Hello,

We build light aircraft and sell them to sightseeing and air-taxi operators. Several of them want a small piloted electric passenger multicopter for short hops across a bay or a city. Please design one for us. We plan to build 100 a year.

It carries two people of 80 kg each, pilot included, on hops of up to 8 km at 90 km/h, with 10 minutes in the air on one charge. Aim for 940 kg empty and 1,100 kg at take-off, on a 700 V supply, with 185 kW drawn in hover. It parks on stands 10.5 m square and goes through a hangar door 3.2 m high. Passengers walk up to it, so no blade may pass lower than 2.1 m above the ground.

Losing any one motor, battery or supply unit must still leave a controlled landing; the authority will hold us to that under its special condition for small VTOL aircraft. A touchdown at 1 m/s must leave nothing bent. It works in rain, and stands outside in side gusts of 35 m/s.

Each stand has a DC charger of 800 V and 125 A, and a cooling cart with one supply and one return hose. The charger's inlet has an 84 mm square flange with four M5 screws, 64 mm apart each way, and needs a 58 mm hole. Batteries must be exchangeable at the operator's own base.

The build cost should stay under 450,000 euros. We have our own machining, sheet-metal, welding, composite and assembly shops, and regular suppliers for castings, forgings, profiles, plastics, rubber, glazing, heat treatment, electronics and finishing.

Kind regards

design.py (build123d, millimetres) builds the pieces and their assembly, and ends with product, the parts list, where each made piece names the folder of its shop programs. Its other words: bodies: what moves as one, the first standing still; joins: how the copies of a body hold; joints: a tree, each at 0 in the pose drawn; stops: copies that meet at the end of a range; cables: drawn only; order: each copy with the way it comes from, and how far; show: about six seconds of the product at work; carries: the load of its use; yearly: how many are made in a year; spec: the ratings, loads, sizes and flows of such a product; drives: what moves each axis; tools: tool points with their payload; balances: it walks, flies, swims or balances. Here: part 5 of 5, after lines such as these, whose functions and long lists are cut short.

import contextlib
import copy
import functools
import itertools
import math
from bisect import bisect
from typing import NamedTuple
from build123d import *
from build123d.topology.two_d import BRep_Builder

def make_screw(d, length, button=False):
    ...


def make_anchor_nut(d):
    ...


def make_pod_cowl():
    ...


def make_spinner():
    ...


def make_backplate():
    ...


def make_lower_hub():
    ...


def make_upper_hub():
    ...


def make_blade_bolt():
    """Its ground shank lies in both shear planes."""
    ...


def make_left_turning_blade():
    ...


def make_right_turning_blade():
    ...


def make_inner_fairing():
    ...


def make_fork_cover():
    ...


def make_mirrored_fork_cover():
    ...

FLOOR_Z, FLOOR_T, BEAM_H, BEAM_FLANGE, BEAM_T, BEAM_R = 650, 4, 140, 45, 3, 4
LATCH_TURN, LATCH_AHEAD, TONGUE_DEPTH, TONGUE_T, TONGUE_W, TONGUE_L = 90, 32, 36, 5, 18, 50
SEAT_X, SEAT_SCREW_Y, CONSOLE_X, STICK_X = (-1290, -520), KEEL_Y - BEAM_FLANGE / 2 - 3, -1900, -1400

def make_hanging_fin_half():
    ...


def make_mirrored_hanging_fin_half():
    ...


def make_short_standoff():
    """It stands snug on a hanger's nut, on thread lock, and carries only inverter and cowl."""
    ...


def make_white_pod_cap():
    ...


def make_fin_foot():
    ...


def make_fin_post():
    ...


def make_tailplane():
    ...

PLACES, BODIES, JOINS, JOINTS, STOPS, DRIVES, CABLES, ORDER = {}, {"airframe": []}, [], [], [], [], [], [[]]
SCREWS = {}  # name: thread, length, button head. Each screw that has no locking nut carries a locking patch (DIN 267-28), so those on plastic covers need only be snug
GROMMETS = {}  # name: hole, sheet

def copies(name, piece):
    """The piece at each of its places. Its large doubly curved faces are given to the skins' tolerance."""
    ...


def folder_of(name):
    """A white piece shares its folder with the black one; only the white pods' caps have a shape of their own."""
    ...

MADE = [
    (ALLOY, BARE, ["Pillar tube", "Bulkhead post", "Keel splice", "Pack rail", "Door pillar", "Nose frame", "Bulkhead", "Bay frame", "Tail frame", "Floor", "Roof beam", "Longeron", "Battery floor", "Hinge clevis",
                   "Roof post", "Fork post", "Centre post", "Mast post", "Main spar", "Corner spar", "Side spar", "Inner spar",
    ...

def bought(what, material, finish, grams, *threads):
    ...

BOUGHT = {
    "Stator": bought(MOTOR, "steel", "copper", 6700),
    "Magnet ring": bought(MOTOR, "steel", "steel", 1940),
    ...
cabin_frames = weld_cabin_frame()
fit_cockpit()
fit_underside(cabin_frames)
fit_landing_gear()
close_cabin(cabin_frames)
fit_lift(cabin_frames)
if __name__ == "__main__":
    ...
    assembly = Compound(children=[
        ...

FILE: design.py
        *copies("Short standoff", make_short_standoff()),  # Short standoff
        *copies("White pod cap", make_white_pod_cap()),  # White pod cap
        *copies("White pod cowl", make_pod_cowl()),  # White pod cowl
        *copies("Fin foot", make_fin_foot()),  # Fin foot
        *copies("Fin post", make_fin_post()),  # Fin post
        *copies("Hanging fin half", make_hanging_fin_half()),  # Hanging fin half
        *copies("Mirrored hanging fin half", make_mirrored_hanging_fin_half()),  # Mirrored hanging fin half
        *copies("White inner fairing", make_inner_fairing()),  # White inner fairing
        *copies("White fork cover", make_fork_cover()),  # White fork cover
        *copies("White mirrored fork cover", make_mirrored_fork_cover()),  # White mirrored fork cover
        *copies("Tailplane", make_tailplane()),  # Tailplane
        *copies("Backplate", make_backplate()),  # Backplate
        *copies("Anchor nut M4", make_anchor_nut(4)),  # Anchor nut M4
        *copies("Lower hub", make_lower_hub()),  # Lower hub
        *copies("Right-turning blade", make_right_turning_blade()),  # Right-turning blade
        *copies("Upper hub", make_upper_hub()),  # Upper hub
        *copies("Blade bolt", make_blade_bolt()),  # Blade bolt
        *copies("Spinner", make_spinner()),  # Spinner
        *copies("Left-turning blade", make_left_turning_blade()),  # Left-turning blade
        *copies("White spinner", make_spinner()),  # White spinner
        *copies("Screw M3x8", make_screw(3, 8)),  # Screw M3x8
        *copies("Screw M4x10", make_screw(4, 10)),  # Screw M4x10
        *copies("Screw M5x16", make_screw(5, 16)),  # Screw M5x16
        *copies("Screw M6x12", make_screw(6, 12)),  # Screw M6x12
        *copies("Screw M6x14", make_screw(6, 14)),  # Screw M6x14
        *copies("Screw M6x16", make_screw(6, 16)),  # Screw M6x16
        *copies("Screw M6x20", make_screw(6, 20)),  # Screw M6x20
        *copies("Screw M8x12", make_screw(8, 12)),  # Screw M8x12
        *copies("Screw M8x16", make_screw(8, 16)),  # Screw M8x16
        *copies("Screw M8x20", make_screw(8, 20)),  # Screw M8x20
        *copies("Screw M8x25", make_screw(8, 25)),  # Screw M8x25
        *copies("Screw M8x40", make_screw(8, 40)),  # Screw M8x40
        *copies("Screw M8x60", make_screw(8, 60)),  # Screw M8x60
        *copies("Screw M10x20", make_screw(10, 20)),  # Screw M10x20
        *copies("Screw M10x25", make_screw(10, 25)),  # Screw M10x25
        *copies("Screw M10x55", make_screw(10, 55)),  # Screw M10x55
        *copies("Screw M10x80", make_screw(10, 80)),  # Screw M10x80
        *copies("Screw M10x90", make_screw(10, 90)),  # Screw M10x90
        *copies("Screw M10x100", make_screw(10, 100)),  # Screw M10x100
        *copies("Screw M12x50", make_screw(12, 50)),  # Screw M12x50
        *copies("Button screw M4x10", make_screw(4, 10, True)),  # Button screw M4x10
        *copies("Button screw M6x12", make_screw(6, 12, True)),  # Button screw M6x12
        *copies("Button screw M6x14", make_screw(6, 14, True)),  # Button screw M6x14
        *copies("Button screw M6x16", make_screw(6, 16, True)),  # Button screw M6x16
        *copies("Button screw M6x20", make_screw(6, 20, True)),  # Button screw M6x20
        *copies("Button screw M6x40", make_screw(6, 40, True)),  # Button screw M6x40
        *copies("Button screw M8x25", make_screw(8, 25, True)),  # Button screw M8x25
    ])

ROTORS = [drive["joint"] for drive in DRIVES]
product = {
    "name": "Air taxi",
    "yearly": 100,
    "pieces": {**{name: {"folder": folder_of(name), "material": material, "finish": finish} for material, finish, names in MADE for name in names}, **BOUGHT,
               **{name: {"bought": f"{'ISO7380' if button else 'ISO4762'} M{d}x{length}"} for name, (d, length, button) in SCREWS.items()},
               **{name: bought(f"cable grommet for a hole of {hole} in a sheet of {sheet}", "rubber", "black rubber", hole / 8) for name, (hole, sheet) in GROMMETS.items()}},
    "bodies": BODIES,
    "joins": JOINS,
    "joints": JOINTS,
    "stops": STOPS,
    "drives": DRIVES,
    "tools": [{"on": f"Seat-{k + 1}", "at": [x, 0, FLOOR_Z + 220], "payload_kg": 80} for k, x in enumerate(SEAT_X)],
    "carries": [{"on": [f"Seat-{k + 1}"], "newtons": 800} for k in range(len(SEAT_X))],
    "balances": True,
    #   A box feeds one corner rotor, and the side and inner rotors of the arm opposite. Fused ties join the boxes, so with a pack lost all twelve rotors run on, at 93 A a pack.
    #   An inverter's feed is a 63 A fuse and a shielded 6 mm2 pair (33 A rated, 50 A peak); it drives its motor through three 10 mm2 leads (50 A rated, 80 A peak), and its own blower.
    #   The motors have no brakes. The charge inlet feeds the starboard box, and through the ties the others. The two outer boxes feed one converter each.
    #   Packs, boxes and motors are earthed to the welded and bolted airframe by their bare feet, and to each other by the cables' shields.
    # 28 V rail: two converters, 21 A each, one at either end of the line through the three flight computers, and the standby battery, which the master switch puts on both ends.
    #   The battery wakes computers, boxes and packs, so that the contactors can close; alone it carries the rail's 8 A for an hour and a half, and the converters charge it.
    #   Each box has 28 V and CAN from two computers, and passes them on to its pack. Each converter feeds the lights of its side. No pad of a motor board has more than 28 V.
    # Each motor board has 28 V and a terminated CAN line from each of two computers, and runs on either; their plugs have four and five pins, and can't be swapped.
    #   It reads the magnet on its shaft and the winding's thermistor, and switches its inverter through a ribbon.
    #   The stick has a lead to each computer; the display, two satellite receivers, two altimeters and the air data sensor one each.
    # The contactors latch, and stay shut when a lead breaks or the 28 V fail. Each of the stop button's two contacts has a lead of its own through all four boxes;
    #   they open when both leads go live. With the master switch at FLIGHT the button is dead, so cutting the drives in the air takes two deliberate moves.
    # The four steel lines are the packs' corrugated vent hoses. The blue ones join the packs' cold plates to the couplings of the ground cooler, which chills them while they charge;
    #   a flight of ten minutes then warms them by 18 K. The seals and check straps stand here too. Plugs and ties aren't drawn
    "cables": CABLES,
    "order": ORDER[0],
    "show": [{"move": {"left front latch": LATCH_TURN}, "seconds": 0.3}, {"move": {"left front door": 60}, "seconds": 0.6},
             {"move": {"left front door": 0}, "seconds": 0.6}, {"move": {"left front latch": 0}, "seconds": 0.3},
             {"move": {name: 240 for name in ROTORS}, "seconds": 1.2}, {"move": {name: 1800 for name in ROTORS}, "seconds": 3, "steady": True}],
    "spec": {"size": [9400, 9400, 2800], "grams": 940000, "volts": 700, "watts": 185000},  # 1,100 kg at take-off, less two people; watts in hover
}
